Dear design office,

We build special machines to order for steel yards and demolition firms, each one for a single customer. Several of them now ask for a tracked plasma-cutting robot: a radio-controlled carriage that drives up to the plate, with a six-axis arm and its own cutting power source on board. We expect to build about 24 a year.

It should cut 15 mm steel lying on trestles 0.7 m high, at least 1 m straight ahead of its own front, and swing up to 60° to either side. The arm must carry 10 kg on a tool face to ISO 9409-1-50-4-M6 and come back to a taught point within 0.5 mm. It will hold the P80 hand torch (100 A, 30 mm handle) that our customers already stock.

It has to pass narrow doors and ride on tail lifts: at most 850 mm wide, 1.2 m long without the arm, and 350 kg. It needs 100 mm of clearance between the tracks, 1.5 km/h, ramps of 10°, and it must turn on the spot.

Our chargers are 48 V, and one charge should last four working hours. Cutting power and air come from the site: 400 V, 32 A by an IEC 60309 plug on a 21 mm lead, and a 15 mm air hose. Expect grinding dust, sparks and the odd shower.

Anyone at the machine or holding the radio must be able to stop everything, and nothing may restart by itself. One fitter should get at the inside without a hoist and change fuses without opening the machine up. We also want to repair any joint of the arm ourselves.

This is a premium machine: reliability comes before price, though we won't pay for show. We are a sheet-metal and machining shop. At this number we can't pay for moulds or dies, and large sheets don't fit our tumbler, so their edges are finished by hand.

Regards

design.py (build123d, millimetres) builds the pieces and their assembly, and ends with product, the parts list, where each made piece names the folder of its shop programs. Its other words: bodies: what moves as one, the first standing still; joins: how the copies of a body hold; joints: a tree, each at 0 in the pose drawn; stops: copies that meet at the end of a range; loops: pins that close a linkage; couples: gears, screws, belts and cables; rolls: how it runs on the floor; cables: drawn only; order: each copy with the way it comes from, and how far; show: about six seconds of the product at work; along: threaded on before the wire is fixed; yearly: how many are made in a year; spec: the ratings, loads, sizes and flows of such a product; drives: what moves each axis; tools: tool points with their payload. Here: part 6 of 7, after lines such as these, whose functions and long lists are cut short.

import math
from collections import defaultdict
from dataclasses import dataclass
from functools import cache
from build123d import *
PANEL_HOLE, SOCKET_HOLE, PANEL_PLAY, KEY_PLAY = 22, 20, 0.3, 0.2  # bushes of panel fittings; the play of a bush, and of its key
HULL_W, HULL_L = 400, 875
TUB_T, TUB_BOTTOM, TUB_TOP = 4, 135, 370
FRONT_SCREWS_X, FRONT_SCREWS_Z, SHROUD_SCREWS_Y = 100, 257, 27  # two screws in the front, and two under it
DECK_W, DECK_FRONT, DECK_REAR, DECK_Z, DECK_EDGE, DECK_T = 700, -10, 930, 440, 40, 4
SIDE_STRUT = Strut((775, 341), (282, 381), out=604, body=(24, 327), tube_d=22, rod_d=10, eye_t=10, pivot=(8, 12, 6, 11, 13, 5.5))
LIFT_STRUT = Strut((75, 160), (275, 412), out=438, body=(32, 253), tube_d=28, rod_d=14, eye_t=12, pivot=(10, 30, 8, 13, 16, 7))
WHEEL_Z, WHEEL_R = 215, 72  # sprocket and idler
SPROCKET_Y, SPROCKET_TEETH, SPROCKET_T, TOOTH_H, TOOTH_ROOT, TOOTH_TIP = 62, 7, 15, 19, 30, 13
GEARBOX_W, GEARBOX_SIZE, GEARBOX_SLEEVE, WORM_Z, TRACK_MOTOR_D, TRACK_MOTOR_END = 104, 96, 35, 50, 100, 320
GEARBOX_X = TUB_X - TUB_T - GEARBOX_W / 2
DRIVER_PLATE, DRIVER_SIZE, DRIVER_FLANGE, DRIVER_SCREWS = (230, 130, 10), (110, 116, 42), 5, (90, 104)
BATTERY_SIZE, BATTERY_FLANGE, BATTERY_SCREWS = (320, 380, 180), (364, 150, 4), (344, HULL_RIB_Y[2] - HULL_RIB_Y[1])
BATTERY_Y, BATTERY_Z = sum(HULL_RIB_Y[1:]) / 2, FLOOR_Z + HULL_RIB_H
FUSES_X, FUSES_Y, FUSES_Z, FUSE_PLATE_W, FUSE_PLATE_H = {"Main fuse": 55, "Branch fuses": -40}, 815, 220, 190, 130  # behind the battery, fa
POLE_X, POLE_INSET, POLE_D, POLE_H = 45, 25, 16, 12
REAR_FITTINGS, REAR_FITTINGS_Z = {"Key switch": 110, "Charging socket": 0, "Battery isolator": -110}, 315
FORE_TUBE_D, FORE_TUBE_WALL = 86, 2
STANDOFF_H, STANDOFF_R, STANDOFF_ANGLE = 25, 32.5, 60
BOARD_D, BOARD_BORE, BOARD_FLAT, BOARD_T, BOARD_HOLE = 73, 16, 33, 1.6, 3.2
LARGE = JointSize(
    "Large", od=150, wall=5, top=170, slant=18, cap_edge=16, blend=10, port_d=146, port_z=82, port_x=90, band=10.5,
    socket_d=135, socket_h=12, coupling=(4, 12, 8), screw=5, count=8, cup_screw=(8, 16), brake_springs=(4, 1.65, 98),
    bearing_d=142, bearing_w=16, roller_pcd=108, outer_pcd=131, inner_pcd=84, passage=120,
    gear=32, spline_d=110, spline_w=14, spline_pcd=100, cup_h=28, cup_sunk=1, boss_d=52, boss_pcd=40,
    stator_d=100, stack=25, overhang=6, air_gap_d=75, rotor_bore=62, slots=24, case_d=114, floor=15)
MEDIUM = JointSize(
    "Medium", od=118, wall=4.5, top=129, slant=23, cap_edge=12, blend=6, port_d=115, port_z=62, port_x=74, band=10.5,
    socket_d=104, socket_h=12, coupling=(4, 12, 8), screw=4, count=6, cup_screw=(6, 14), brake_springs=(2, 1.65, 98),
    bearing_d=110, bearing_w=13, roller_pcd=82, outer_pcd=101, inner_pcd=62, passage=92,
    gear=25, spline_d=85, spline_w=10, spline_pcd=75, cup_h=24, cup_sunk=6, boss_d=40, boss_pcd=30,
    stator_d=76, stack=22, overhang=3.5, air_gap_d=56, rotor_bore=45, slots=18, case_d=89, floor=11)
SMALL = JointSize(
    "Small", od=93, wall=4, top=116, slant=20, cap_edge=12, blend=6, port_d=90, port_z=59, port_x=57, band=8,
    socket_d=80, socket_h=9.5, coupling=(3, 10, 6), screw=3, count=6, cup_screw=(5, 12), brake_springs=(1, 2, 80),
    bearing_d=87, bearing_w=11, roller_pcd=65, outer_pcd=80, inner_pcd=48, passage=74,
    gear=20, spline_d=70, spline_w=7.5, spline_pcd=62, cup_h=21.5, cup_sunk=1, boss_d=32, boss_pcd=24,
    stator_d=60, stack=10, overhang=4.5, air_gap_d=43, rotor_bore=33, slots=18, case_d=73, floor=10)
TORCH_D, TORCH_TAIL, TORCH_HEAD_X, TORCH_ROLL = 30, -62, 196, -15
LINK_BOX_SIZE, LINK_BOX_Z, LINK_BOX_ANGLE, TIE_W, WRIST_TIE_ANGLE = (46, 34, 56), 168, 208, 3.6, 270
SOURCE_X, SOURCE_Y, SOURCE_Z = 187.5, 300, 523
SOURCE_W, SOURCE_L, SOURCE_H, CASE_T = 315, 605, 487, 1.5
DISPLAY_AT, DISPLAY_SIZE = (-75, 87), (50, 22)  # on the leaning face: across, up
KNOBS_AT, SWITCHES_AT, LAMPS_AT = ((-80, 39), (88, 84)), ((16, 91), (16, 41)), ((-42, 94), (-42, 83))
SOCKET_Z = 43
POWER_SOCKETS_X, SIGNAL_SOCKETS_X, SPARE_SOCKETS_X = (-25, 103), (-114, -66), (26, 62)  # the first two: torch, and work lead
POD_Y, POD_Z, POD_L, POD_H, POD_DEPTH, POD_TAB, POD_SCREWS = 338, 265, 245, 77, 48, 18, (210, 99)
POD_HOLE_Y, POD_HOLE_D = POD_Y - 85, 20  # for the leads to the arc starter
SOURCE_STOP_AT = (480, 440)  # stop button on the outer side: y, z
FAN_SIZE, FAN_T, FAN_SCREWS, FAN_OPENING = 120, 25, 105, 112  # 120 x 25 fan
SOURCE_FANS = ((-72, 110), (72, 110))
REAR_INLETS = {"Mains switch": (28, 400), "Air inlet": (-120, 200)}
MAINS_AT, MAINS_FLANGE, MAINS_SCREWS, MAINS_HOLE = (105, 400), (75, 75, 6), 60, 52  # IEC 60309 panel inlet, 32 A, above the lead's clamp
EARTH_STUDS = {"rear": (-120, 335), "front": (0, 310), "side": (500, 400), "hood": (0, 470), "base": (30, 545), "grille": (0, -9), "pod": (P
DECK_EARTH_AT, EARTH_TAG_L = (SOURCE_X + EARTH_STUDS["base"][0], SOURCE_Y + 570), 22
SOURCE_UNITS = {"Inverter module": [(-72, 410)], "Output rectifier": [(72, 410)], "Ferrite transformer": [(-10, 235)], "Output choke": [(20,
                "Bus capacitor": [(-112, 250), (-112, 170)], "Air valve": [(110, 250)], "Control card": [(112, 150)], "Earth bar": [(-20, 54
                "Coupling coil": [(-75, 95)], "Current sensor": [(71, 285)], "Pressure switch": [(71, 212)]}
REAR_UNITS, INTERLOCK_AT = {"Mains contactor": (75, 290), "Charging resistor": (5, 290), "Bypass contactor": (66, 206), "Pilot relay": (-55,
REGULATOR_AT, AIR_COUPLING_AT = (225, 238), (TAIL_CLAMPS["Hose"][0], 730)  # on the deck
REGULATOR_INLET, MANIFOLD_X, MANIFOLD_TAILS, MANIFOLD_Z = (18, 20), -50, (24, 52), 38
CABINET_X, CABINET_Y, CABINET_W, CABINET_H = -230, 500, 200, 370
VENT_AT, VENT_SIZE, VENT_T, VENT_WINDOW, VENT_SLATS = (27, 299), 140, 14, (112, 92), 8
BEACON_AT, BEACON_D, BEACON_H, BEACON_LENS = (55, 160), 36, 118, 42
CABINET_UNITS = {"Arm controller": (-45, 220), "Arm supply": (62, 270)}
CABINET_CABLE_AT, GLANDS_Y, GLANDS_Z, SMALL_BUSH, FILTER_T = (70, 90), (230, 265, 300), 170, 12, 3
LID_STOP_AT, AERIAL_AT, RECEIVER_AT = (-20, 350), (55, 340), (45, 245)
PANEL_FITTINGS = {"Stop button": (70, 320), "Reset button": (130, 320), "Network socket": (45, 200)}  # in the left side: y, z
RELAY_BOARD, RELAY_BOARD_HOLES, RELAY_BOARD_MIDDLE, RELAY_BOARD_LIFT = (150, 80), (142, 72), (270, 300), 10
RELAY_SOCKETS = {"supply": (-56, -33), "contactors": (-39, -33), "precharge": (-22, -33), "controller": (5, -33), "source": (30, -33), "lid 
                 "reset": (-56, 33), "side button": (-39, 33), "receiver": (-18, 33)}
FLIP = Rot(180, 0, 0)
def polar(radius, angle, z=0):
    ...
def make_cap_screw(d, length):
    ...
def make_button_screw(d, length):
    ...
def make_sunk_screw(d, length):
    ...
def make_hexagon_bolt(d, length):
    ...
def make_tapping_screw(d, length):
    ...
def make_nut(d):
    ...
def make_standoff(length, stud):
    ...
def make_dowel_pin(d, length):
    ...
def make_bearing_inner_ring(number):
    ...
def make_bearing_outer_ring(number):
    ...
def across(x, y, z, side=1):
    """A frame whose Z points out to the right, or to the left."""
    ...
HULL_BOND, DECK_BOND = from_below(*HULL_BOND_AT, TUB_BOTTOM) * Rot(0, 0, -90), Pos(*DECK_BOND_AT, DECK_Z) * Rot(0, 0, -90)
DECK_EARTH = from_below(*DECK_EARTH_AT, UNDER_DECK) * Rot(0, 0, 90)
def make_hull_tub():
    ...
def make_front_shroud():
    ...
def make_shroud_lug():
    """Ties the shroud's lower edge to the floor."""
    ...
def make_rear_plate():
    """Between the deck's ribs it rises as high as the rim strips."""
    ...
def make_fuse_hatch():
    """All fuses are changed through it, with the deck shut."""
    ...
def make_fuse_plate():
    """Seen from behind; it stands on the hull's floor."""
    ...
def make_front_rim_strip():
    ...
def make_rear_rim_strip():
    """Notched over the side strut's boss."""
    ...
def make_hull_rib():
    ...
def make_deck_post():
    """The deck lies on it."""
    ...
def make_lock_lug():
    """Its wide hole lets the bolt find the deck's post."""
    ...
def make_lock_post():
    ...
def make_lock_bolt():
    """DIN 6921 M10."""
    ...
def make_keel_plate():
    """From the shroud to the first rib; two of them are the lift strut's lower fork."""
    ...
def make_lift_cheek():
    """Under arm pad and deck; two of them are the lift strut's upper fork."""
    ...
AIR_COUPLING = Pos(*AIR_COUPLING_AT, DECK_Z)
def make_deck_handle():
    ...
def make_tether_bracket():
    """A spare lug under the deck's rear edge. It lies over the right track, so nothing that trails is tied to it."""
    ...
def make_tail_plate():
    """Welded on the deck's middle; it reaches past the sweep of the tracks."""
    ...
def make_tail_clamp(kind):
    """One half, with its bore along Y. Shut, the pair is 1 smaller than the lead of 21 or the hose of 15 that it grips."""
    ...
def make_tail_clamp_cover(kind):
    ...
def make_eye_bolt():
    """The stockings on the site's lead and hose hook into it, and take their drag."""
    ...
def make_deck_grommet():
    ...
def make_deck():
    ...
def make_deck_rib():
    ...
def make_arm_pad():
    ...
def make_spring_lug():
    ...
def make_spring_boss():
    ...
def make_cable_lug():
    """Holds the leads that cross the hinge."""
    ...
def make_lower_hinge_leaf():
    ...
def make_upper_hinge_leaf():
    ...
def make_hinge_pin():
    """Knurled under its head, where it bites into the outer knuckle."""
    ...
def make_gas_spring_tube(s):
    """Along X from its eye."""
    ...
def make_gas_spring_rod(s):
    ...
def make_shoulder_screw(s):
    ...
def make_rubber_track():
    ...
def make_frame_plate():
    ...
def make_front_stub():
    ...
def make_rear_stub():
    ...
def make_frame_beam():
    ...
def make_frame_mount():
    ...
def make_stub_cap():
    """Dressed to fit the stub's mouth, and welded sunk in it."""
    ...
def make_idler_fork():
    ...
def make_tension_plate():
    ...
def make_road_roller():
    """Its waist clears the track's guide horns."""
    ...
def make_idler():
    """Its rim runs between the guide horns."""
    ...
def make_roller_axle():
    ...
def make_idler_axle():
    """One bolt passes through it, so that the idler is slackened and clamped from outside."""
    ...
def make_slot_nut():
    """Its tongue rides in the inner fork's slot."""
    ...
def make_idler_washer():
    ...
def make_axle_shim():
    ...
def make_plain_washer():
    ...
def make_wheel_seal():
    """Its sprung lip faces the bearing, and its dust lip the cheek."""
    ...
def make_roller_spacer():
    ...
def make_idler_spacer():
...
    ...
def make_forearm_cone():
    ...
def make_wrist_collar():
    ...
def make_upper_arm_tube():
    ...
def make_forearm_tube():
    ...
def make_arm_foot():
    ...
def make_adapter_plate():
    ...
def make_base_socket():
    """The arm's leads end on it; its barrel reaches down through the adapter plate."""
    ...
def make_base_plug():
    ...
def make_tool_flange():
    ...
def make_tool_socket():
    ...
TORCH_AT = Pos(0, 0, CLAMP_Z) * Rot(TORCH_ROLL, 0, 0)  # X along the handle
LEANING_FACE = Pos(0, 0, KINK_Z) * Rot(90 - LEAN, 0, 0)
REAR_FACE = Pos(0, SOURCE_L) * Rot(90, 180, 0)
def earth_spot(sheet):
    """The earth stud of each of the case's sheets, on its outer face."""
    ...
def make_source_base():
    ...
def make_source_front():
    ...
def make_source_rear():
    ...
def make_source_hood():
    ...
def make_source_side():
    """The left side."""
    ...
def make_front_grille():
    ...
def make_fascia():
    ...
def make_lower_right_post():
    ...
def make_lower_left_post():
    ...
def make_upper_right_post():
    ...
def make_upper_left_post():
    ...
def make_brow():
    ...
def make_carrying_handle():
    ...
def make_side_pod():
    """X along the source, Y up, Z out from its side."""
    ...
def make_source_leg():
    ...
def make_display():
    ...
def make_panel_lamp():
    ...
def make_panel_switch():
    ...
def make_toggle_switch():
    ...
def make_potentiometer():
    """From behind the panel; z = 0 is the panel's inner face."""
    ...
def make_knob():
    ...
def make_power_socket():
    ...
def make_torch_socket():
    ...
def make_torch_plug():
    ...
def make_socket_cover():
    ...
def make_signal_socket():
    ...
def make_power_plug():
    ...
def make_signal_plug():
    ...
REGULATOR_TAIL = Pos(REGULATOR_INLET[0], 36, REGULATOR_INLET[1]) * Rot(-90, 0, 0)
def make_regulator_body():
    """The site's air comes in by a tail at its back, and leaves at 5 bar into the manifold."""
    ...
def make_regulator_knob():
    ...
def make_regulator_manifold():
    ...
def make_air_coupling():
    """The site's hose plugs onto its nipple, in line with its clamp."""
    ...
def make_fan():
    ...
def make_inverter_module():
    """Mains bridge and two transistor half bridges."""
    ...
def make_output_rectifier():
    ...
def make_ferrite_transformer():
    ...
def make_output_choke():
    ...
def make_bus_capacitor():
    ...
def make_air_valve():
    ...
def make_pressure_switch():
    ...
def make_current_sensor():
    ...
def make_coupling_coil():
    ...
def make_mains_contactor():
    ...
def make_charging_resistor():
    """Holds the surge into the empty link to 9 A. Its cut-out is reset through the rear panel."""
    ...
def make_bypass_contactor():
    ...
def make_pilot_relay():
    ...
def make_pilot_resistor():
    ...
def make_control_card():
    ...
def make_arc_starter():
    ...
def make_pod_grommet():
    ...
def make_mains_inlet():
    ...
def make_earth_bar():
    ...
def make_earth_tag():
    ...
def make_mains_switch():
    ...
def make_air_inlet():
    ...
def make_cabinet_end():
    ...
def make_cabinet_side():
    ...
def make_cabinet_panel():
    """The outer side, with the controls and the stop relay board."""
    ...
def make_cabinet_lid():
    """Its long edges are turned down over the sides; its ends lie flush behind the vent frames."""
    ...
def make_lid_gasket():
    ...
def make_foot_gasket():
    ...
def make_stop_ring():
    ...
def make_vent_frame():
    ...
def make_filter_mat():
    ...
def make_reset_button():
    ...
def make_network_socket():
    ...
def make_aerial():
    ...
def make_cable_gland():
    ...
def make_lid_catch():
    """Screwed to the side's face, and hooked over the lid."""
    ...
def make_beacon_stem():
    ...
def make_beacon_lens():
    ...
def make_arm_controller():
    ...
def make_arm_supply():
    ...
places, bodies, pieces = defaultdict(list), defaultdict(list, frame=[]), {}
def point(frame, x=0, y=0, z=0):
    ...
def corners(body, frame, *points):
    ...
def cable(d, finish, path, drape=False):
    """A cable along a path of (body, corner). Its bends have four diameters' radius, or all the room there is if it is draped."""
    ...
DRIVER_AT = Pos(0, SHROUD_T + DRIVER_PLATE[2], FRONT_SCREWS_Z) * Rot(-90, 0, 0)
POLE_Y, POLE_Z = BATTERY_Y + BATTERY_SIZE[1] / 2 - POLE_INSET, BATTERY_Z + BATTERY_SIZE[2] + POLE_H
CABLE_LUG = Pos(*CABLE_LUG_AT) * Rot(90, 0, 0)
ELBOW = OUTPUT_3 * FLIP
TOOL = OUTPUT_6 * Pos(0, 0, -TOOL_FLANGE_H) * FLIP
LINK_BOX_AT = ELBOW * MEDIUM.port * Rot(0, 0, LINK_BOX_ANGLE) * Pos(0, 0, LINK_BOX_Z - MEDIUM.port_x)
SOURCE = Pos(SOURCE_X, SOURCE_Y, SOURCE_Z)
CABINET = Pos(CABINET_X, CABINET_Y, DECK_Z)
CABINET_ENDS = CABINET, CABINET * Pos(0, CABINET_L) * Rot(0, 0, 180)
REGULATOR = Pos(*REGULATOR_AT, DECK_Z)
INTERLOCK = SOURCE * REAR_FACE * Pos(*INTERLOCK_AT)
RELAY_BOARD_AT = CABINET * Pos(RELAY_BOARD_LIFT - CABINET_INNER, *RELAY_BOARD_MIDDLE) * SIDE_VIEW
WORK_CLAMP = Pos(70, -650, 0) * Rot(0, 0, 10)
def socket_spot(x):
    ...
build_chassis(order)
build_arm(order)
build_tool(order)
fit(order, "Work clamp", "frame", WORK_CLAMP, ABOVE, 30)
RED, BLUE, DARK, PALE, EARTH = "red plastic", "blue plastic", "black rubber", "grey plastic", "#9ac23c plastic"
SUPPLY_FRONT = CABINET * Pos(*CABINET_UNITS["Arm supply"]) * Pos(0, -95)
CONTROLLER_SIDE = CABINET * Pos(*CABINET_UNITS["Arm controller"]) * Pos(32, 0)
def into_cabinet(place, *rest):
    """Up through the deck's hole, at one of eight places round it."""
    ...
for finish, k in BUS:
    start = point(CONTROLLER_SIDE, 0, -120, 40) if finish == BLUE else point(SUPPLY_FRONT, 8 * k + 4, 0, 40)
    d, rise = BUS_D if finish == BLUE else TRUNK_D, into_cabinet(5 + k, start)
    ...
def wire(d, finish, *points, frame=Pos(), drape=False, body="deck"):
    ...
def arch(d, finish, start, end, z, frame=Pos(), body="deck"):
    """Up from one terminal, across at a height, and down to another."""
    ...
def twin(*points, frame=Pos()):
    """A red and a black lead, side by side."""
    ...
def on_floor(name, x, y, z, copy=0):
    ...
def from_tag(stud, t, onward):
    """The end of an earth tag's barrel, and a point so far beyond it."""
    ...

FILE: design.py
def over_the_hinge(d, finish, start, z, angle, rise):
    """From the hull, in a slack loop by the hinge, through the lug under the deck, and on."""
    x, y, high = point(CABLE_LUG * polar(8, angle))
    loop = corners("frame", Pos(), *start, (*start[-1][:2], z), (x, 110, z), (x, 24, z))
    cable(d, finish, loop + corners("deck", Pos(), (x, 24, high), (x, y + 50, high)) + rise)


# ---------------------------------------------------------------- cables in the hull and the cabinet
driver_terminal = lambda x, y=30: (x, y, FRONT_SCREWS_Z + DRIVER_SIZE[1] / 2 - 13)
on_fuse = lambda name, x, y, z: (FUSES_X[name] + x, FUSES_Y + y, FUSES_Z + z)
fuse_block = lambda x, y=12: on_fuse("Branch fuses", x, y, 35)
behind_rear = lambda name, x, depth: (x - REAR_FITTINGS[name], HULL_L - depth, REAR_FITTINGS_Z)
converter = lambda x, y: on_floor("Control converter", x, y, 32)
contactor = lambda copy, x, y: on_floor("Contactor", x, y, 72, copy)
for d, finish, start, end, z in (
        (7, RED, (POLE_X, POLE_Y, POLE_Z), on_fuse("Main fuse", 0, 20, 42), 410), (7, DARK, (-POLE_X, POLE_Y, POLE_Z), fuse_block(-5, 20), 410),
        (7, RED, contactor(0, -14, 12), contactor(1, 14, 12), 243), (4, PALE, contactor(0, -22, 24), contactor(1, 22, 24), 230),
        (7, RED, contactor(1, 0, -20), driver_terminal(-10), 345)):
    arch(d, finish, start, end, z, body="frame")
for side in (-1, 1):
    box = lambda x, y: (side * GEARBOX_X + x, SPROCKET_Y + y, WHEEL_Z + WORM_Z + TRACK_MOTOR_D / 2 + 16)
    arch(9, DARK, driver_terminal(side * 47), box(0, 203), 368, body="frame")  # three phases
    arch(6, PALE, driver_terminal(side * 34), box(-side * 12, 228), 355, body="frame")  # Hall sensors and brake
# Behind the battery: main fuse to isolator, isolator to the fuses of charging socket and controls, and the charging socket's pair
start, corner = on_fuse("Main fuse", 16, 20, -25), behind_rear("Battery isolator", -5, 69)
wire(7, RED, start, (corner[0], *start[1:]), (*corner[:2], 250), corner, behind_rear("Battery isolator", -5, 44), body="frame")
start, end = behind_rear("Battery isolator", -PANEL_HOLE / 2, 25), on_fuse("Branch fuses", 50, 35, 10)
wire(5, RED, start, (end[0] + 17, *start[1:]), (end[0] + 17, *end[1:]), end, body="frame")
wire(8, DARK, behind_rear("Charging socket", 0, 30), behind_rear("Charging socket", 0, 55), fuse_block(40, 5), body="frame")
OVER_BATTERY, BEFORE_BATTERY = POLE_Z - 4, BATTERY_Y - BATTERY_SIZE[1] / 2 - 25


def over_the_battery(*start):
    """Up from behind it, and forward along its top."""
    x, y, _ = start[-1]
    return [*start, (x, y, OVER_BATTERY), (x, BEFORE_BATTERY, OVER_BATTERY)]


for d, finish, start, end in (
        (7, RED, [behind_rear("Battery isolator", 5, depth) for depth in (44, 68)], contactor(0, 16, 12)),
        (4, PALE, [behind_rear("Key switch", 0, depth) for depth in (44, 58)], converter(-31, 30)),
        (7, DARK, [fuse_block(18)], driver_terminal(-22)), (5, RED, [fuse_block(-23)], contactor(1, 0, 22)),
        (2.6, RED, [fuse_block(26)], converter(28, 30)), (2.6, DARK, [fuse_block(30)], converter(32, 30))):
    wire(d, finish, *over_the_battery(*start), (*end[:2], OVER_BATTERY), end, body="frame")
in_cabinet = lambda x, y, z: point(CABINET, x, y, z)
controller_top = lambda x, y: point(CONTROLLER_SIDE, x - 32, y, 230)


def to_relay_board(socket, ahead):
    """The last two corners of a lead: so far before a socket, and its mouth."""
    return [point(RELAY_BOARD_AT, *RELAY_SOCKETS[socket], BOARD_T + 7 + z) for z in (ahead, 0)]


def behind_panel(name, *depths):
    return [in_cabinet(depth - CABINET_W / 2, *PANEL_FITTINGS[name]) for depth in depths]


over_the_hinge(5, RED, over_the_battery(fuse_block(-44)), 322, 200, into_cabinet(0, point(SUPPLY_FRONT, 16, 0, 80)))
over_the_hinge(5, DARK, over_the_battery(fuse_block(-30)), 334, 320, into_cabinet(1, point(SUPPLY_FRONT, 6, 0, 60)))
over_the_hinge(4, PALE, [converter(-31, -28)], 312, 140, into_cabinet(3, *to_relay_board("supply", 30)))
over_the_hinge(4, PALE, [contactor(1, -22, 0)], 296, 260, into_cabinet(2, *to_relay_board("contactors", 40)))
driver_data = [(-48, point(DRIVER_AT, z=DRIVER_SIZE[2])[1] + y, FRONT_SCREWS_Z) for y in (0, 75)]
over_the_hinge(4, BLUE, driver_data, 304, 20, into_cabinet(7, point(CONTROLLER_SIDE, 0, -135, 70)))
tag = from_tag(HULL_BOND, TUB_T, 22)
over_the_hinge(4, EARTH, [*tag, (*tag[1][:2], 230), (-82, 140, 260)], 288, 80, corners("deck", Pos(), *from_tag(DECK_BOND, DECK_T, 24)[::-1]))
wire(4, PALE, *behind_panel("Stop button", 44, 66), *to_relay_board("side button", 46))
wire(4, PALE, *behind_panel("Reset button", 40, 58), *to_relay_board("reset", 36))
wire(4, PALE, *[in_cabinet(*LID_STOP_AT, CABINET_H - z) for z in (44, 103)], *to_relay_board("lid button", 25))
receiver = lambda x, y, z: in_cabinet(RECEIVER_AT[0] + x, RECEIVER_AT[1] + y, CABINET_H - CASE_T - z)
wire(4, PALE, receiver(-30, 7, 14), receiver(-60, 7, 14), *to_relay_board("receiver", 30))
for socket, ahead, z in (("controller", 35, 230), ("precharge", 142, 130)):
    corner, mouth = to_relay_board(socket, ahead)
    wire(4, PALE, (*corner[:2], DECK_Z + z), corner, mouth)
arch(4, BLUE, receiver(0, -30, 28), controller_top(0, -40), DECK_Z + 290)
arch(3, DARK, receiver(10, 30, 28), in_cabinet(*AERIAL_AT, CABINET_H - 14), DECK_Z + 325)
wire(5, BLUE, *behind_panel("Network socket", 30, 55), point(CONTROLLER_SIDE, -32, -140, PANEL_FITTINGS["Network socket"][1]))
arch(4, BLUE, point(SUPPLY_FRONT, 0, 30, 130), controller_top(15, -10), DECK_Z + 252)
arch(4, PALE, controller_top(15, -60), in_cabinet(*BEACON_AT, CABINET_H - 14), DECK_Z + 280)
for end, y in zip(CABINET_ENDS, (-120, 120)):
    edge = point(end, VENT_AT[0], CASE_T + FAN_T, VENT_AT[1] + FAN_SIZE / 2 - 1.5)
    twin(controller_top(0, y), (*controller_top(0, y)[:2], edge[2]), edge)

# ---------------------------------------------------------------- cables and air in the power source
inside = dict(frame=SOURCE)
BRICK_Z, CAN_Z, CORE_Z, CHOKE_Z = CASE_T + 180, CASE_T + 126, CASE_T + 120, CASE_T + 110
behind_inlet = lambda z, depth: point(REAR_FACE * Pos(*MAINS_AT), 0, z, -depth)
behind_switch = lambda z, depth: point(REAR_FACE * Pos(*REAR_INLETS["Mains switch"]), 0, z, -depth)
wire(12, DARK, behind_inlet(0, 22), behind_inlet(0, 115), behind_switch(0, 115), behind_switch(0, 50), **inside)
on_unit = lambda name, x, y, z: point(Pos(*SOURCE_UNITS[name][0], CASE_T), x, y, z)
on_rear = lambda name, x, z, depth: (x - REAR_UNITS[name][0], SOURCE_L - CASE_T - depth, REAR_UNITS[name][1] + z)
earth_bar = lambda k, z: on_unit("Earth bar", 0, 8 * k - 28, 14 + z)
coil = lambda x, y: on_unit("Coupling coil", x, y, 70)
sensor = lambda x, y: on_unit("Current sensor", x, y, 50)
wire(4, EARTH, behind_inlet(-16, 22), behind_inlet(-16, 70), earth_bar(7, 322), earth_bar(7, 0), **inside)
for k, (sheet, high) in enumerate((("front", 330), ("side", 300), ("base", 50), ("hood", 290)), 2):
    wire(4, EARTH, *from_tag(earth_spot(sheet), CASE_T, 24), earth_bar(k, high), earth_bar(k, 0), **inside)
wire(4, EARTH, *from_tag(earth_spot("rear"), CASE_T, 24), (100, 535, 270), earth_bar(6, 240), earth_bar(6, 0), **inside)
tag = from_tag(earth_spot("grille"), CASE_T, 24)
wire(4, EARTH, *tag, (*tag[1][:2], 165), (0, 200, 165), (0, 512, 165), (0, 512, 60), earth_bar(0, 24), earth_bar(0, 0), **inside)
tag = from_tag(earth_spot("pod"), CASE_T, EARTH_STUDS["pod"][0] - EARTH_TAG_L - POD_HOLE_Y)
wire(4, EARTH, *tag, (*tag[1][:2], POD_Z + 4.5), (135, POD_HOLE_Y, POD_Z + 4.5), (135, 400, POD_Z + 4.5), earth_bar(1, 215), earth_bar(1, 0), **inside)
wire(4, EARTH, *from_tag(SOURCE * earth_spot("base") * FLIP, 0, 40), *from_tag(DECK_EARTH, DECK_T, 40)[::-1])
mains = lambda x, z, depth=33.5: on_rear("Mains contactor", x, z, depth)
bypass = lambda x, z, depth=33.5: on_rear("Bypass contactor", x, z, depth)
resistor = lambda x, z: on_rear("Charging resistor", x, z, 15)
wire(10, DARK, behind_switch(-PANEL_HOLE / 2, 22), mains(15, 40, 20.5), **inside)
# Soft start: the three phases reach the inverter's bridge through the charging resistor, until the bypass contactor bridges it
wire(10, DARK, mains(15, -40), bypass(6, 32), **inside)
wire(6, DARK, mains(30, -25, 15), resistor(-30, -25), **inside)
wire(6, DARK, resistor(-15, -40), resistor(-15, -100), bypass(22.5, -16, 15), **inside)
wire(10, DARK, bypass(6, 18, 70), (-60, 470, bypass(6, 18)[2]), (-60, 470, BRICK_Z), **inside)
wire(4, PALE, mains(-5, -40, 58), bypass(-14, 32, 58), **inside)  # the bypass's coil is fed through the mains contactor's auxiliary contact
wire(4, PALE, *[point(REAR_FACE, *INTERLOCK_AT, -z) for z in (16, 55)], mains(-20, -75, 53.5), mains(-20, -40, 53.5), **inside)
# The stop button's two contacts go to the same socket, and on to the stop relay board
start, end = point(across(SOURCE_W / 2, *SOURCE_STOP_AT), z=-44), point(REAR_FACE, INTERLOCK_AT[0] + 6, INTERLOCK_AT[1], -16)
wire(4, PALE, start, (end[0], *start[1:]), (end[0], start[1], end[2]), end, **inside)
for d, finish, start, end, z in (
        (5, DARK, mains(-10, 40), (123, 202, CASE_T + 250), 356),
        (5, RED, (-110, 410, BRICK_Z), (-110, 266, CAN_Z), 215), (5, RED, (-115, 263, CAN_Z), (-115, 184, CAN_Z), 175),
        (5, DARK, (-109, 236, CAN_Z), (-109, 158, CAN_Z), 150), (5, DARK, (-112, 153, CAN_Z), (-95, 410, BRICK_Z), 230),
        (6, RED, (-70, 350, BRICK_Z), (-55, 235, CORE_Z), 210), (6, DARK, (-50, 350, BRICK_Z), (-38, 235, CORE_Z), 210),
        (8, RED, (18, 235, CORE_Z), (40, 375, BRICK_Z), 215), (8, DARK, (36, 235, CORE_Z), (58, 375, BRICK_Z), 215), (8, DARK, (78, 375, BRICK_Z), (56, 125, CHOKE_Z), 235),
        (8, DARK, (-15, 125, CHOKE_Z), coil(-13, 25), 145), (8, RED, (90, 445, BRICK_Z), sensor(12, 17), 250),
        (5, PALE, (-35, 410, BRICK_Z), (123, 194, CASE_T + 250), 290)):
    arch(d, finish, start, end, z, SOURCE)
twin((110, 250, CASE_T + 70), (110, 250, 272), (123, 184, 272), (123, 184, CASE_T + 250), **inside)
for start, z, x in ((coil(-17, -5), 110, POWER_SOCKETS_X[0]), (sensor(12, -17), 320, POWER_SOCKETS_X[1])):
    wire(8, RED if x > 0 else DARK, start, (*start[:2], z), (x - 7, 62, z), (x - 7, 62, SOCKET_Z), (x - 7, 28, SOCKET_Z), **inside)
# Pilot arc: from the rectifier's plus through relay and resistor, past the coil's bypass capacitor, to the nozzle's contact
pilot_x = POWER_SOCKETS_X[0] + 7
wire(4, RED, (55, 445, BRICK_Z), (55, 445, REAR_UNITS["Pilot relay"][1]), on_rear("Pilot relay", 0, 0, 50), **inside)
wire(4, RED, on_rear("Pilot relay", 0, -30, 18), on_rear("Pilot resistor", 15, 27, 18), **inside)
start = on_rear("Pilot resistor", -40, 0, 30)
wire(4, RED, start, (0, 200, start[2]), (*coil(15, 10)[:2], start[2]), coil(15, 10), **inside)
wire(4, RED, coil(18, 2), (*coil(18, 2)[:2], 95), (pilot_x, 72, 95), (pilot_x, 72, SOCKET_Z), (pilot_x, 28, SOCKET_Z), **inside)
# To the card's rear edge: air pressure, cutting current, the rectifier's cut-out with the arc voltage, and the coils of pilot relay and bypass contactor
card_edge = lambda y, z: [(123, y, z), on_unit("Control card", 11, 55, z - CASE_T)]
for start, y, z in ((on_unit("Pressure switch", -8, 22, 50), 228, 100), (sensor(-12, -20), 228, 150), ((108, 380, BRICK_Z), 300, 228)):
    wire(4, PALE, start, (*start[:2], z), *card_edge(y, z), **inside)
wire(4, PALE, on_rear("Pilot relay", 14, 18, 50), on_rear("Pilot relay", 14, 18, 120), *card_edge(360, 240), **inside)
wire(4, PALE, bypass(-14, 26, 70), bypass(-14, 26, 110), (-45, 450, 278), (105, 330, 278), *card_edge(250, 247), **inside)
card_top = lambda y: (123, y, CASE_T + 250)
for k, (x, z) in enumerate(SOURCE_FANS):
    start, end = card_top(172 - 8 * k), (-x, SOURCE_L - CASE_T - FAN_T, z + FAN_SIZE / 2 - 1.5)
    twin(start, (*start[:2], 300 + 4 * k), (-x, 515, 300 + 4 * k), (-x, 515, end[2]), end, **inside)
for k, (at, back) in enumerate([(DISPLAY_AT, 15)] + [(at, 10.5) for at in KNOBS_AT] + [(at, 19) for at in SWITCHES_AT] + [(at, 9) for at in LAMPS_AT]):
    behind = point(LEANING_FACE, *at, -back - 30)
    path = card_top(100 + 5 * k), (123, 100 + 5 * k, behind[2]), behind, point(LEANING_FACE, *at, -back)
    wire(4, PALE, *path, **inside) if at == DISPLAY_AT or at in KNOBS_AT else twin(*path, **inside)
for k, (x, back) in enumerate([(x, 16) for x in SIGNAL_SOCKETS_X] + [(x, 20) for x in SPARE_SOCKETS_X]):
    twin(card_top(138 + 4 * k), (123, 138 + 4 * k, 266), (x, 46, 266), (x, 46, SOCKET_Z), (x, back, SOCKET_Z), **inside)
starter = lambda out, y, z: [(SOURCE_W / 2 + out, POD_Y - 60, POD_Z + z), (SOURCE_W / 2 + out, POD_HOLE_Y + y, POD_Z + z)]
wire(4, PALE, *starter(27, -3.5, -2), (134, POD_HOLE_Y - 3.5, POD_Z - 2), (134, 190, 280), (123, 156, 280), card_top(156), **inside)
wire(5, RED, *starter(19, 2.5, -2.5), (20, POD_HOLE_Y + 2.5, POD_Z - 2.5), (*coil(0, 10)[:2], POD_Z - 2.5), coil(0, 10), **inside)  # high-frequency pair
wire(8, BLUE, (120, SOURCE_L - 20, 200), (120, 274, 200), (117, 274, CASE_T + 34), **inside)
wire(8, BLUE, on_unit("Air valve", -16, -20, 20), on_unit("Pressure switch", 15, 18, 20), **inside)
wire(8, BLUE, *[on_unit("Pressure switch", 3, -10, z) for z in (50, 335)], (POWER_SOCKETS_X[0], 54, 285), (POWER_SOCKETS_X[0], 54, SOCKET_Z), (POWER_SOCKETS_X[0], 28, SOCKET_Z), **inside)

# ---------------------------------------------------------------- leads outside
plug_end = lambda x, z: point(socket_spot(x), z=z)
SLEEVE_START = (-95, 290, DECK_Z + 12)  # from here the torch lead, which carries current, pilot wire and air, runs in a sleeve
wire(10, "#55585a rubber", plug_end(POWER_SOCKETS_X[0], 72), plug_end(POWER_SOCKETS_X[0], 110), (150, 120, 505), (160, 60, 446), (250, 40, 446), (335, 100, 446), (250, 175, 446), (125, 180, 446), (110, 262, 446), (-40, 275, 450), SLEEVE_START, drape=True)

cable(10, "#55585a rubber",
      corners("deck", Pos(), plug_end(POWER_SOCKETS_X[1], 72), plug_end(POWER_SOCKETS_X[1], 115), (190, 120, 538), (140, 50, 500), (150, 25, 450), (250, 70, 456), (305, 120, 492), (255, 100, 528), (160, 50, 520), (95, -15, 500), (60, -70, 440))
      + corners("frame", Pos(), (90, -180, 235), (125, -260, 135), (240, -380, 75), (375, -500, 5), (345, -600, 5), point(WORK_CLAMP, 200, 6, 8), point(WORK_CLAMP, 152, 6, 8)), True)
manifold_port = point(REGULATOR, MANIFOLD_X, -32, MANIFOLD_TAILS[1])
wire(8, "#c8302c plastic", manifold_port, (175, 170, 492), (115, 190, 485), (135, 300, 470), (190, 420, 470), (215, 860, 480), (320, 965, 500), (352, 1015, 585), (325, 985, 690), (SOURCE_X + 120, 965, SOURCE_Z + 200), (SOURCE_X + 120, SOURCE_Y + SOURCE_L + 24, SOURCE_Z + 200), drape=True)
inlet = point(REGULATOR * REGULATOR_TAIL)
wire(8, DARK, inlet, (inlet[0], AIR_COUPLING_AT[1], inlet[2]), point(AIR_COUPLING, 19, 0, REGULATOR_INLET[1]))


def through_gland(k, x):
    """Up from a drip loop, and through a gland as far as x in the cabinet."""
    out = CABINET_W / 2 + 45 + 10 * k
    return [in_cabinet(out, GLANDS_Y[k], 6), in_cabinet(out, GLANDS_Y[k], GLANDS_Z), in_cabinet(CABINET_W / 2 + 22, GLANDS_Y[k], GLANDS_Z), in_cabinet(x, GLANDS_Y[k], GLANDS_Z)]


CONTROLLER_X = CABINET_UNITS["Arm controller"][0] + 32
wire(4, DARK, plug_end(SIGNAL_SOCKETS_X[0], 50), plug_end(SIGNAL_SOCKETS_X[0], 75), (40, 215, 510), (-30, 350, DECK_Z + 6), *through_gland(1, CONTROLLER_X), drape=True)
wire(4, DARK, point(INTERLOCK, z=50), point(INTERLOCK, z=85), (-70, 930, 600), (-105, 865, DECK_Z + 6), *through_gland(2, 20), *to_relay_board("source", 99.9))
over_elbow = [point(ELBOW * polar(76, angle, z)) for angle, z in ((185, 25), (228, 20), (271, 12), (314, 4))]
cable(22, "#38393b rubber",
      corners("deck", Pos(), SLEEVE_START, (-170, 215, 456), (-200, 60, 454), (-310, 0, 454), (-345, 130, 520), (-300, 260, 610))
      + corners("shoulder link", Pos(), (-170, 250, 690)) + corners("upper arm", Pos(), (-95, 90, 715), (15, -160, 865))
      + corners("forearm", Pos(), *over_elbow, point(ELBOW, 125, -20, -8), point(ELBOW, 230, 45, 0), point(ELBOW, 420, 85, 25))
      + corners("first wrist link", Pos(), (120, -620, 497)) + corners("tool", TOOL * TORCH_AT, (TORCH_TAIL - 110, -8, -8), (TORCH_TAIL, 0, 0)), True)
over_cap = [point(ELBOW * polar(67, angle, 92)) for angle in (305, 260, 215, 170)]
cable(4, DARK,
      corners("forearm", LINK_BOX_AT, (FORE_TUBE_D / 2 + 24, 0, -LINK_BOX_SIZE[2] / 2), (FORE_TUBE_D / 2 + 24, 0, -LINK_BOX_SIZE[2] / 2 - 25)) + corners("forearm", Pos(), *over_cap)
      + corners("upper arm", Pos(), (113, -270, 866), (22, -20, 745)) + corners("deck", Pos(), (-42, 235, 680), (-34, 330, 500), (-60, 400, DECK_Z + 6), *through_gland(0, CONTROLLER_X)), True)

if __name__ == "__main__":
    assembly = Compound(children=[
        *[place * make_hull_tub() for place in places["Hull tub"]],  # Hull tub
        *[place * make_front_shroud() for place in places["Front shroud"]],  # Front shroud
        *[place * make_rear_plate() for place in places["Rear plate"]],  # Rear plate
        *[place * make_hull_rib() for place in places["Hull rib"]],  # Hull rib
        *[place * make_keel_plate() for place in places["Keel plate"]],  # Keel plate
        *[place * make_fuse_plate() for place in places["Fuse plate"]],  # Fuse plate
        *[place * make_shroud_lug() for place in places["Shroud lug"]],  # Shroud lug
        *[place * make_lock_lug() for place in places["Lock lug"]],  # Lock lug
        *[place * make_deck_post() for place in places["Deck post"]],  # Deck post
        *[place * make_spring_boss() for place in places["Spring boss"]],  # Spring boss
        *[place * make_lower_hinge_leaf() for place in places["Lower hinge leaf"]],  # Lower hinge leaf
        *[place * make_frame_beam() for place in places["Frame beam"]],  # Frame beam
        *[place * make_front_stub() for place in places["Front stub"]],  # Front stub
        *[place * make_frame_mount() for place in places["Frame mount"]],  # Frame mount
        *[place * make_stub_cap() for place in places["Stub cap"]],  # Stub cap
        *[place * make_rear_stub() for place in places["Rear stub"]],  # Rear stub
        *[place * make_frame_plate() for place in places["Frame plate"]],  # Frame plate
        *[place * make_idler_fork() for place in places["Idler fork"]],  # Idler fork
        *[place * make_tension_plate() for place in places["Tension plate"]],  # Tension plate
        *[place * make_plain_washer() for place in places["Washer M10"]],  # Washer M10
        *[place * make_hexagon_bolt(10, 12) for place in places["Hexagon bolt M10x12"]],  # Hexagon bolt M10x12
        *[place * make_road_roller() for place in places["Road roller"]],  # Road roller
        *[place * make_roller_axle() for place in places["Roller axle"]],  # Roller axle
        *[place * make_bearing_inner_ring("6204") for place in places["Bearing 6204 inner ring"]],  # Bearing 6204 inner ring
        *[place * make_bearing_outer_ring("6204") for place in places["Bearing 6204 outer ring"]],  # Bearing 6204 outer ring
        *[place * make_roller_spacer() for place in places["Roller spacer"]],  # Roller spacer
        *[place * make_wheel_seal() for place in places["Wheel seal"]],  # Wheel seal
        *[place * make_axle_shim() for place in places["Axle shim"]],  # Axle shim
        *[place * make_hexagon_bolt(12, 25) for place in places["Hexagon bolt M12x25"]],  # Hexagon bolt M12x25
        *[place * make_idler() for place in places["Idler"]],  # Idler
        *[place * make_idler_axle() for place in places["Idler axle"]],  # Idler axle
        *[place * make_idler_spacer() for place in places["Idler spacer"]],  # Idler spacer
        *[place * make_slot_nut() for place in places["Slot nut"]],  # Slot nut
        *[place * make_idler_washer() for place in places["Idler washer"]],  # Idler washer
        *[place * make_hexagon_bolt(12, 150) for place in places["Hexagon bolt M12x150"]],  # Hexagon bolt M12x150
        *[place * make_nut(10) for place in places["Nut M10"]],  # Nut M10
        *[place * make_hexagon_bolt(10, 130) for place in places["Hexagon bolt M10x130"]],  # Hexagon bolt M10x130
        *[place * make_hexagon_bolt(10, 20) for place in places["Hexagon bolt M10x20"]],  # Hexagon bolt M10x20
        *[place * make_hexagon_bolt(10, 16) for place in places["Hexagon bolt M10x16"]],  # Hexagon bolt M10x16
        *[place * make_track_gearmotor() for place in places["Track gearmotor"]],  # Track gearmotor
        *[place * make_gearmotor_output() for place in places["Gearmotor output"]],  # Gearmotor output
        *[place * make_sprocket_shaft() for place in places["Sprocket shaft"]],  # Sprocket shaft
        *[place * make_shaft_key() for place in places["Shaft key"]],  # Shaft key
        *[place * make_bearing_unit_housing() for place in places["Bearing unit housing"]],  # Bearing unit housing
        *[place * make_bearing_unit_ring() for place in places["Bearing unit ring"]],  # Bearing unit ring
        *[place * make_hexagon_bolt(10, 35) for place in places["Hexagon bolt M10x35"]],  # Hexagon bolt M10x35
        *[place * make_sprocket_hub() for place in places["Sprocket hub"]],  # Sprocket hub
        *[place * make_sprocket() for place in places["Sprocket"]],  # Sprocket
        *[place * make_hexagon_bolt(10, 25) for place in places["Hexagon bolt M10x25"]],  # Hexagon bolt M10x25
        *[place * make_end_washer() for place in places["End washer"]],  # End washer
        *[place * make_hexagon_bolt(8, 20) for place in places["Hexagon bolt M8x20"]],  # Hexagon bolt M8x20
        *[place * make_rubber_track() for place in places["Rubber track"]],  # Rubber track
        *[place * make_button_screw(5, 16) for place in places["Button screw M5x16"]],  # Button screw M5x16
        *[place * make_earth_tag() for place in places["Earth tag"]],  # Earth tag
        *[place * make_nut(5) for place in places["Nut M5"]],  # Nut M5
        *[place * make_driver_plate() for place in places["Driver plate"]],  # Driver plate
        *[place * make_track_driver() for place in places["Track driver"]],  # Track driver
        *[place * make_cap_screw(4, 12) for place in places["Cap screw M4x12"]],  # Cap screw M4x12
        *[place * make_button_screw(8, 12) for place in places["Button screw M8x12"]],  # Button screw M8x12
        *[place * make_key_switch() for place in places["Key switch"]],  # Key switch
        *[place * make_panel_nut(22) for place in places["Panel nut M22"]],  # Panel nut M22
        *[place * make_charging_socket() for place in places["Charging socket"]],  # Charging socket
        *[place * make_battery_isolator() for place in places["Battery isolator"]],  # Battery isolator
        *[place * make_contactor() for place in places["Contactor"]],  # Contactor
        *[place * make_main_fuse() for place in places["Main fuse"]],  # Main fuse
        *[place * make_branch_fuses() for place in places["Branch fuses"]],  # Branch fuses
        *[place * make_fuse_hatch() for place in places["Fuse hatch"]],  # Fuse hatch
        *[place * make_button_screw(4, 8) for place in places["Button screw M4x8"]],  # Button screw M4x8
        *[place * make_control_converter() for place in places["Control converter"]],  # Control converter
        *[place * make_cap_screw(5, 12) for place in places["Cap screw M5x12"]],  # Cap screw M5x12
        *[place * make_battery() for place in places["Battery"]],  # Battery
        *[place * make_cap_screw(6, 14) for place in places["Cap screw M6x14"]],  # Cap screw M6x14
        *[place * make_pole_boot() for place in places["Pole boot"]],  # Pole boot
        *[place * make_deck() for place in places["Deck"]],  # Deck
        *[place * make_deck_rib() for place in places["Deck rib"]],  # Deck rib
        *[place * make_arm_pad() for place in places["Arm pad"]],  # Arm pad
        *[place * make_cable_lug() for place in places["Cable lug"]],  # Cable lug
        *[place * make_tether_bracket() for place in places["Tether bracket"]],  # Tether bracket
        *[place * make_tail_plate() for place in places["Tail plate"]],  # Tail plate
        *[place * make_eye_bolt() for place in places["Eye bolt"]],  # Eye bolt
        *[place * make_nut(12) for place in places["Nut M12"]],  # Nut M12
        *[place * make_tail_clamp("Lead") for place in places["Lead clamp"]],  # Lead clamp
        *[place * make_tail_clamp_cover("Lead") for place in places["Lead clamp cover"]],  # Lead clamp cover
        *[place * make_tail_clamp("Hose") for place in places["Hose clamp"]],  # Hose clamp
        *[place * make_tail_clamp_cover("Hose") for place in places["Hose clamp cover"]],  # Hose clamp cover
        *[place * make_cap_screw(6, 45) for place in places["Cap screw M6x45"]],  # Cap screw M6x45
        *[place * make_spring_lug() for place in places["Spring lug"]],  # Spring lug
        *[place * make_lift_cheek() for place in places["Lift cheek"]],  # Lift cheek
        *[place * make_lock_post() for place in places["Lock post"]],  # Lock post
        *[place * make_upper_hinge_leaf() for place in places["Upper hinge leaf"]],  # Upper hinge leaf
        *[place * make_deck_handle() for place in places["Deck handle"]],  # Deck handle
        *[place * make_hexagon_bolt(8, 16) for place in places["Hexagon bolt M8x16"]],  # Hexagon bolt M8x16
        *[place * make_nut(8) for place in places["Nut M8"]],  # Nut M8
        *[place * make_deck_grommet() for place in places["Deck grommet"]],  # Deck grommet
        *[place * make_cabinet_end() for place in places["Cabinet end"]],  # Cabinet end
        *[place * make_filter_mat() for place in places["Filter mat"]],  # Filter mat
        *[place * make_vent_frame() for place in places["Vent frame"]],  # Vent frame
        *[place * make_fan() for place in places["Fan"]],  # Fan
        *[place * make_tapping_screw(4.2, 38) for place in places["Tapping screw 4.2x38"]],  # Tapping screw 4.2x38
        *[place * make_cap_screw(4, 8) for place in places["Cap screw M4x8"]],  # Cap screw M4x8
        *[place * make_arm_controller() for place in places["Arm controller"]],  # Arm controller
        *[place * make_arm_supply() for place in places["Arm supply"]],  # Arm supply
        *[place * make_cabinet_side() for place in places["Cabinet side"]],  # Cabinet side
        *[place * make_cable_gland() for place in places["Cable gland"]],  # Cable gland
        *[place * make_panel_nut(12) for place in places["Panel nut M12"]],  # Panel nut M12
        *[place * make_cabinet_panel() for place in places["Cabinet panel"]],  # Cabinet panel
        *[place * make_stop_button() for place in places["Stop button"]],  # Stop button
        *[place * make_reset_button() for place in places["Reset button"]],  # Reset button
        *[place * make_network_socket() for place in places["Network socket"]],  # Network socket
        *[place * make_standoff(RELAY_BOARD_LIFT, 6) for place in places["Short standoff"]],  # Short standoff
        *[place * make_cap_screw(3, 6) for place in places["Cap screw M3x6"]],  # Cap screw M3x6
        *[place * make_stop_relay_board() for place in places["Stop relay board"]],  # Stop relay board
        *[place * make_nut(3) for place in places["Nut M3"]],  # Nut M3
        *[place * make_tapping_screw(4.2, 9.5) for place in places["Tapping screw 4.2x9.5"]],  # Tapping screw 4.2x9.5
        *[place * make_cabinet_lid() for place in places["Cabinet lid"]],  # Cabinet lid
        *[place * make_lid_gasket() for place in places["Lid gasket"]],  # Lid gasket
        *[place * make_foot_gasket() for place in places["Foot gasket"]],  # Foot gasket
        *[place * make_stop_ring() for place in places["Stop ring"]],  # Stop ring
        *[place * make_beacon_stem() for place in places["Beacon stem"]],  # Beacon stem
        *[place * make_beacon_lens() for place in places["Beacon lens"]],  # Beacon lens
        *[place * make_aerial() for place in places["Aerial"]],  # Aerial
        *[place * make_radio_receiver() for place in places["Radio receiver"]],  # Radio receiver
        *[place * make_cap_screw(5, 10) for place in places["Cap screw M5x10"]],  # Cap screw M5x10
        *[place * make_lid_catch() for place in places["Lid catch"]],  # Lid catch
        *[place * make_regulator_body() for place in places["Regulator body"]],  # Regulator body
        *[place * make_regulator_knob() for place in places["Regulator knob"]],  # Regulator knob
        *[place * make_regulator_manifold() for place in places["Regulator manifold"]],  # Regulator manifold
        *[place * make_air_coupling() for place in places["Air coupling"]],  # Air coupling
        *[place * make_source_base() for place in places["Source base"]],  # Source base
        *[place * make_button_screw(5, 12) for place in places["Button screw M5x12"]],  # Button screw M5x12
        *[place * make_source_leg() for place in places["Source leg"]],  # Source leg
        *[place * make_inverter_module() for place in places["Inverter module"]],  # Inverter module
        *[place * make_output_rectifier() for place in places["Output rectifier"]],  # Output rectifier
        *[place * make_ferrite_transformer() for place in places["Ferrite transformer"]],  # Ferrite transformer
        *[place * make_output_choke() for place in places["Output choke"]],  # Output choke
        *[place * make_bus_capacitor() for place in places["Bus capacitor"]],  # Bus capacitor
        *[place * make_air_valve() for place in places["Air valve"]],  # Air valve
        *[place * make_control_card() for place in places["Control card"]],  # Control card
        *[place * make_earth_bar() for place in places["Earth bar"]],  # Earth bar
        *[place * make_coupling_coil() for place in places["Coupling coil"]],  # Coupling coil
        *[place * make_current_sensor() for place in places["Current sensor"]],  # Current sensor
        *[place * make_pressure_switch() for place in places["Pressure switch"]],  # Pressure switch
        *[place * make_source_front() for place in places["Source front"]],  # Source front
        *[place * make_fascia() for place in places["Fascia"]],  # Fascia
        *[place * make_toggle_switch() for place in places["Toggle switch"]],  # Toggle switch
        *[place * make_potentiometer() for place in places["Potentiometer"]],  # Potentiometer
        *[place * make_panel_nut(7) for place in places["Panel nut M7"]],  # Panel nut M7
        *[place * make_knob() for place in places["Knob"]],  # Knob
        *[place * make_panel_lamp() for place in places["Panel lamp"]],  # Panel lamp
        *[place * make_panel_nut(4) for place in places["Panel nut M4"]],  # Panel nut M4
        *[place * make_display() for place in places["Display"]],  # Display
        *[place * make_panel_switch() for place in places["Panel switch"]],  # Panel switch
        *[place * make_signal_socket() for place in places["Signal socket"]],  # Signal socket
        *[place * make_panel_nut(20) for place in places["Panel nut M20"]],  # Panel nut M20
        *[place * make_torch_socket() for place in places["Torch socket"]],  # Torch socket
        *[place * make_socket_cover() for place in places["Socket cover"]],  # Socket cover
        *[place * make_power_socket() for place in places["Power socket"]],  # Power socket
        *[place * make_lower_right_post() for place in places["Lower right post"]],  # Lower right post
        *[place * make_tapping_screw(4.2, 13) for place in places["Tapping screw 4.2x13"]],  # Tapping screw 4.2x13
        *[place * make_upper_right_post() for place in places["Upper right post"]],  # Upper right post
        *[place * make_lower_left_post() for place in places["Lower left post"]],  # Lower left post
        *[place * make_upper_left_post() for place in places["Upper left post"]],  # Upper left post
        *[place * make_brow() for place in places["Brow"]],  # Brow
        *[place * make_front_grille() for place in places["Front grille"]],  # Front grille
        *[place * make_tapping_screw(2.9, 9.5) for place in places["Tapping screw 2.9x9.5"]],  # Tapping screw 2.9x9.5
        *[place * make_source_rear() for place in places["Source rear"]],  # Source rear
        *[place * make_button_screw(4, 35) for place in places["Button screw M4x35"]],  # Button screw M4x35
        *[place * make_nut(4) for place in places["Nut M4"]],  # Nut M4
        *[place * make_mains_switch() for place in places["Mains switch"]],  # Mains switch
        *[place * make_air_inlet() for place in places["Air inlet"]],  # Air inlet
        *[place * make_signal_plug() for place in places["Signal plug"]],  # Signal plug
        *[place * make_mains_contactor() for place in places["Mains contactor"]],  # Mains contactor
        *[place * make_charging_resistor() for place in places["Charging resistor"]],  # Charging resistor
        *[place * make_bypass_contactor() for place in places["Bypass contactor"]],  # Bypass contactor
        *[place * make_pilot_relay() for place in places["Pilot relay"]],  # Pilot relay
        *[place * make_pilot_resistor() for place in places["Pilot resistor"]],  # Pilot resistor
        *[place * make_mains_inlet() for place in places["Mains inlet"]],  # Mains inlet
        *[place * make_source_side() for place in places["Source side"]],  # Source side
        *[place * make_source_hood() for place in places["Source hood"]],  # Source hood
        *[place * make_carrying_handle() for place in places["Carrying handle"]],  # Carrying handle
        *[place * make_tapping_screw(4.2, 19) for place in places["Tapping screw 4.2x19"]],  # Tapping screw 4.2x19
        *[place * make_pod_grommet() for place in places["Pod grommet"]],  # Pod grommet
        *[place * make_arc_starter() for place in places["Arc starter"]],  # Arc starter
        *[place * make_side_pod() for place in places["Side pod"]],  # Side pod
        *[place * make_adapter_plate() for place in places["Adapter plate"]],  # Adapter plate
        *[place * make_cap_screw(10, 35) for place in places["Cap screw M10x35"]],  # Cap screw M10x35
        *[place * make_dowel_pin(6, 26) for place in places["Dowel pin 6x26"]],  # Dowel pin 6x26
        *[place * make_base_socket() for place in places["Base socket"]],  # Base socket
        *[place * make_cap_screw(3, 10) for place in places["Cap screw M3x10"]],  # Cap screw M3x10
        *[place * make_base_plug() for place in places["Base plug"]],  # Base plug
        *[place * make_gas_spring_tube(LIFT_STRUT) for place in places["Lift strut tube"]],  # Lift strut tube
        *[place * make_gas_spring_rod(LIFT_STRUT) for place in places["Lift strut rod"]],  # Lift strut rod
        *[place * make_shoulder_screw(LIFT_STRUT) for place in places["Lift strut pin"]],  # Lift strut pin
        *[place * make_hinge_pin() for place in places["Hinge pin"]],  # Hinge pin
        *[place * make_front_rim_strip() for place in places["Front rim strip"]],  # Front rim strip
        *[place * make_rear_rim_strip() for place in places["Rear rim strip"]],  # Rear rim strip
        *[place * make_gas_spring_tube(SIDE_STRUT) for place in places["Gas spring tube"]],  # Gas spring tube
        *[place * make_gas_spring_rod(SIDE_STRUT) for place in places["Gas spring rod"]],  # Gas spring rod
        *[place * make_shoulder_screw(SIDE_STRUT) for place in places["Shoulder screw"]],  # Shoulder screw
        *[place * make_lock_bolt() for place in places["Lock bolt"]],  # Lock bolt
        *[place * make_torch_plug() for place in places["Torch plug"]],  # Torch plug
        *[place * make_power_plug() for place in places["Power plug"]],  # Power plug
        *[place * make_arm_foot() for place in places["Arm foot"]],  # Arm foot
        *[place * make_cap_screw(8, 30) for place in places["Cap screw M8x30"]],  # Cap screw M8x30
        *[place * make_large_housing() for place in places["Large housing"]],  # Large housing
        *[place * make_large_motor_case() for place in places["Large motor case"]],  # Large motor case
        *[place * make_large_rotor_shaft() for place in places["Large rotor shaft"]],  # Large rotor shaft
        *[place * make_bearing_inner_ring("6805") for place in places["Bearing 6805 inner ring"]],  # Bearing 6805 inner ring
        *[place * make_bearing_outer_ring("6805") for place in places["Bearing 6805 outer ring"]],  # Bearing 6805 outer ring
        *[place * make_stator(LARGE) for place in places["Large stator"]],  # Large stator
        *[place * make_rotor(LARGE) for place in places["Large rotor"]],  # Large rotor
        *[place * make_shaft_seal() for place in places["Shaft seal"]],  # Shaft seal
        *[place * make_bearing_inner_ring("6701") for place in places["Bearing 6701 inner ring"]],  # Bearing 6701 inner ring
        *[place * make_bearing_outer_ring("6701") for place in places["Bearing 6701 outer ring"]],  # Bearing 6701 outer ring
        *[place * make_wave_washer() for place in places["Wave washer"]],  # Wave washer
        *[place * make_large_end_shield() for place in places["Large end shield"]],  # Large end shield
        *[place * make_cap_screw(3, 12) for place in places["Cap screw M3x12"]],  # Cap screw M3x12
        *[place * make_lead_bush() for place in places["Lead bush"]],  # Lead bush
        *[place * make_wave_generator(LARGE) for place in places["Large wave generator"]],  # Large wave generator
        *[place * make_gear_circlip() for place in places["Gear circlip"]],  # Gear circlip
        *[place * make_motor_encoder_ring() for place in places["Motor encoder ring"]],  # Motor encoder ring
        *[place * make_motor_encoder_reader() for place in places["Motor encoder reader"]],  # Motor encoder reader
        *[place * make_brake_solenoid() for place in places["Brake solenoid"]],  # Brake solenoid
        *[place * make_brake_pin() for place in places["Brake pin"]],  # Brake pin
        *[place * make_brake_washer() for place in places["Brake washer"]],  # Brake washer
        *[place * make_brake_lining() for place in places["Brake lining"]],  # Brake lining
        *[place * make_star_wheel() for place in places["Star wheel"]],  # Star wheel
        *[place * make_brake_spring(LARGE) for place in places["Large brake spring"]],  # Large brake spring
        *[place * make_standoff(STANDOFF_H, 6) for place in places["Standoff"]],  # Standoff
        *[place * make_circular_spline(LARGE) for place in places["Large circular spline"]],  # Large circular spline
        *[place * make_large_gear_carrier() for place in places["Large gear carrier"]],  # Large gear carrier
        *[place * make_cap_screw(5, 40) for place in places["Cap screw M5x40"]],  # Cap screw M5x40
        *[place * make_output_bearing_outer_ring(LARGE) for place in places["Large output bearing outer ring"]],  # Large output bearing outer ring
        *[place * make_output_bearing_inner_ring(LARGE) for place in places["Large output bearing inner ring"]],  # Large output bearing inner ring
        *[place * make_flexspline(LARGE) for place in places["Large flexspline"]],  # Large flexspline
        *[place * make_cap_screw(8, 16) for place in places["Cap screw M8x16"]],  # Cap screw M8x16
        *[place * make_cap_screw(5, 25) for place in places["Cap screw M5x25"]],  # Cap screw M5x25
        *[place * make_large_output_flange() for place in places["Large output flange"]],  # Large output flange
        *[place * make_large_hollow_shaft() for place in places["Large hollow shaft"]],  # Large hollow shaft
        *[place * make_cap_screw(5, 16) for place in places["Cap screw M5x16"]],  # Cap screw M5x16
        *[place * make_output_encoder_ring() for place in places["Output encoder ring"]],  # Output encoder ring
        *[place * make_set_screw() for place in places["Set screw M3x6"]],  # Set screw M3x6
        *[place * make_joint_board() for place in places["Joint board"]],  # Joint board
        *[place * make_output_encoder_reader() for place in places["Output encoder reader"]],  # Output encoder reader
        *[place * make_sunk_screw(4, 12) for place in places["Sunk screw M4x12"]],  # Sunk screw M4x12
        *[place * make_wear_ring(LARGE) for place in places["Large wear ring"]],  # Large wear ring
        *[place * make_flat_ring(LARGE) for place in places["Large flat ring"]],  # Large flat ring
        *[place * make_shoulder_flare() for place in places["Shoulder flare"]],  # Shoulder flare
        *[place * make_upper_arm_tube() for place in places["Upper arm tube"]],  # Upper arm tube
        *[place * make_elbow_collar() for place in places["Elbow collar"]],  # Elbow collar
        *[place * make_dowel_pin(4, 6) for place in places["Dowel pin 4x6"]],  # Dowel pin 4x6
        *[place * make_link_ring(LARGE) for place in places["Large link ring"]],  # Large link ring
        *[place * make_medium_housing() for place in places["Medium housing"]],  # Medium housing
        *[place * make_medium_motor_case() for place in places["Medium motor case"]],  # Medium motor case
        *[place * make_medium_rotor_shaft() for place in places["Medium rotor shaft"]],  # Medium rotor shaft
        *[place * make_stator(MEDIUM) for place in places["Medium stator"]],  # Medium stator
        *[place * make_rotor(MEDIUM) for place in places["Medium rotor"]],  # Medium rotor
        *[place * make_medium_end_shield() for place in places["Medium end shield"]],  # Medium end shield
        *[place * make_wave_generator(MEDIUM) for place in places["Medium wave generator"]],  # Medium wave generator
        *[place * make_brake_spring(MEDIUM) for place in places["Medium brake spring"]],  # Medium brake spring
        *[place * make_circular_spline(MEDIUM) for place in places["Medium circular spline"]],  # Medium circular spline
        *[place * make_medium_gear_carrier() for place in places["Medium gear carrier"]],  # Medium gear carrier
        *[place * make_cap_screw(4, 25) for place in places["Cap screw M4x25"]],  # Cap screw M4x25
        *[place * make_output_bearing_outer_ring(MEDIUM) for place in places["Medium output bearing outer ring"]],  # Medium output bearing outer ring
        *[place * make_output_bearing_inner_ring(MEDIUM) for place in places["Medium output bearing inner ring"]],  # Medium output bearing inner ring
        *[place * make_flexspline(MEDIUM) for place in places["Medium flexspline"]],  # Medium flexspline
        *[place * make_cap_screw(4, 20) for place in places["Cap screw M4x20"]],  # Cap screw M4x20
        *[place * make_elbow_housing() for place in places["Elbow housing"]],  # Elbow housing
        *[place * make_medium_hollow_shaft() for place in places["Medium hollow shaft"]],  # Medium hollow shaft
        *[place * make_cap_screw(4, 14) for place in places["Cap screw M4x14"]],  # Cap screw M4x14
        *[place * make_flat_ring(MEDIUM) for place in places["Medium flat ring"]],  # Medium flat ring
        *[place * make_wear_ring(MEDIUM) for place in places["Medium wear ring"]],  # Medium wear ring
        *[place * make_link_ring(MEDIUM) for place in places["Medium link ring"]],  # Medium link ring
        *[place * make_forearm_cone() for place in places["Forearm cone"]],  # Forearm cone
        *[place * make_forearm_tube() for place in places["Forearm tube"]],  # Forearm tube
        *[place * make_wrist_collar() for place in places["Wrist collar"]],  # Wrist collar
        *[place * make_small_housing() for place in places["Small housing"]],  # Small housing
        *[place * make_small_motor_case() for place in places["Small motor case"]],  # Small motor case
        *[place * make_small_rotor_shaft() for place in places["Small rotor shaft"]],  # Small rotor shaft
        *[place * make_stator(SMALL) for place in places["Small stator"]],  # Small stator
        *[place * make_rotor(SMALL) for place in places["Small rotor"]],  # Small rotor
        *[place * make_small_end_shield() for place in places["Small end shield"]],  # Small end shield
        *[place * make_wave_generator(SMALL) for place in places["Small wave generator"]],  # Small wave generator
        *[place * make_brake_spring(SMALL) for place in places["Small brake spring"]],  # Small brake spring
        *[place * make_circular_spline(SMALL) for place in places["Small circular spline"]],  # Small circular spline
        *[place * make_small_gear_carrier() for place in places["Small gear carrier"]],  # Small gear carrier
        *[place * make_cap_screw(3, 25) for place in places["Cap screw M3x25"]],  # Cap screw M3x25
        *[place * make_output_bearing_outer_ring(SMALL) for place in places["Small output bearing outer ring"]],  # Small output bearing outer ring
        *[place * make_output_bearing_inner_ring(SMALL) for place in places["Small output bearing inner ring"]],  # Small output bearing inner ring

        *[place * make_flexspline(SMALL) for place in places["Small flexspline"]],  # Small flexspline
        *[place * make_cap_screw(3, 16) for place in places["Cap screw M3x16"]],  # Cap screw M3x16
        *[place * make_small_output_flange() for place in places["Small output flange"]],  # Small output flange
        *[place * make_small_hollow_shaft() for place in places["Small hollow shaft"]],  # Small hollow shaft
        *[place * make_sunk_screw(3, 10) for place in places["Sunk screw M3x10"]],  # Sunk screw M3x10
        *[place * make_wear_ring(SMALL) for place in places["Small wear ring"]],  # Small wear ring
        *[place * make_link_ring(SMALL) for place in places["Small link ring"]],  # Small link ring
        *[place * make_flat_ring(SMALL) for place in places["Small flat ring"]],  # Small flat ring
        *[place * make_tool_flange() for place in places["Tool flange"]],  # Tool flange
        *[place * make_tool_socket() for place in places["Tool socket"]],  # Tool socket
        *[place * make_large_cap_gasket() for place in places["Large cap gasket"]],  # Large cap gasket
        *[place * make_large_cap() for place in places["Large cap"]],  # Large cap
        *[place * make_cap_screw(3, 20) for place in places["Cap screw M3x20"]],  # Cap screw M3x20
        *[place * make_cap_screw(3, 50) for place in places["Cap screw M3x50"]],  # Cap screw M3x50
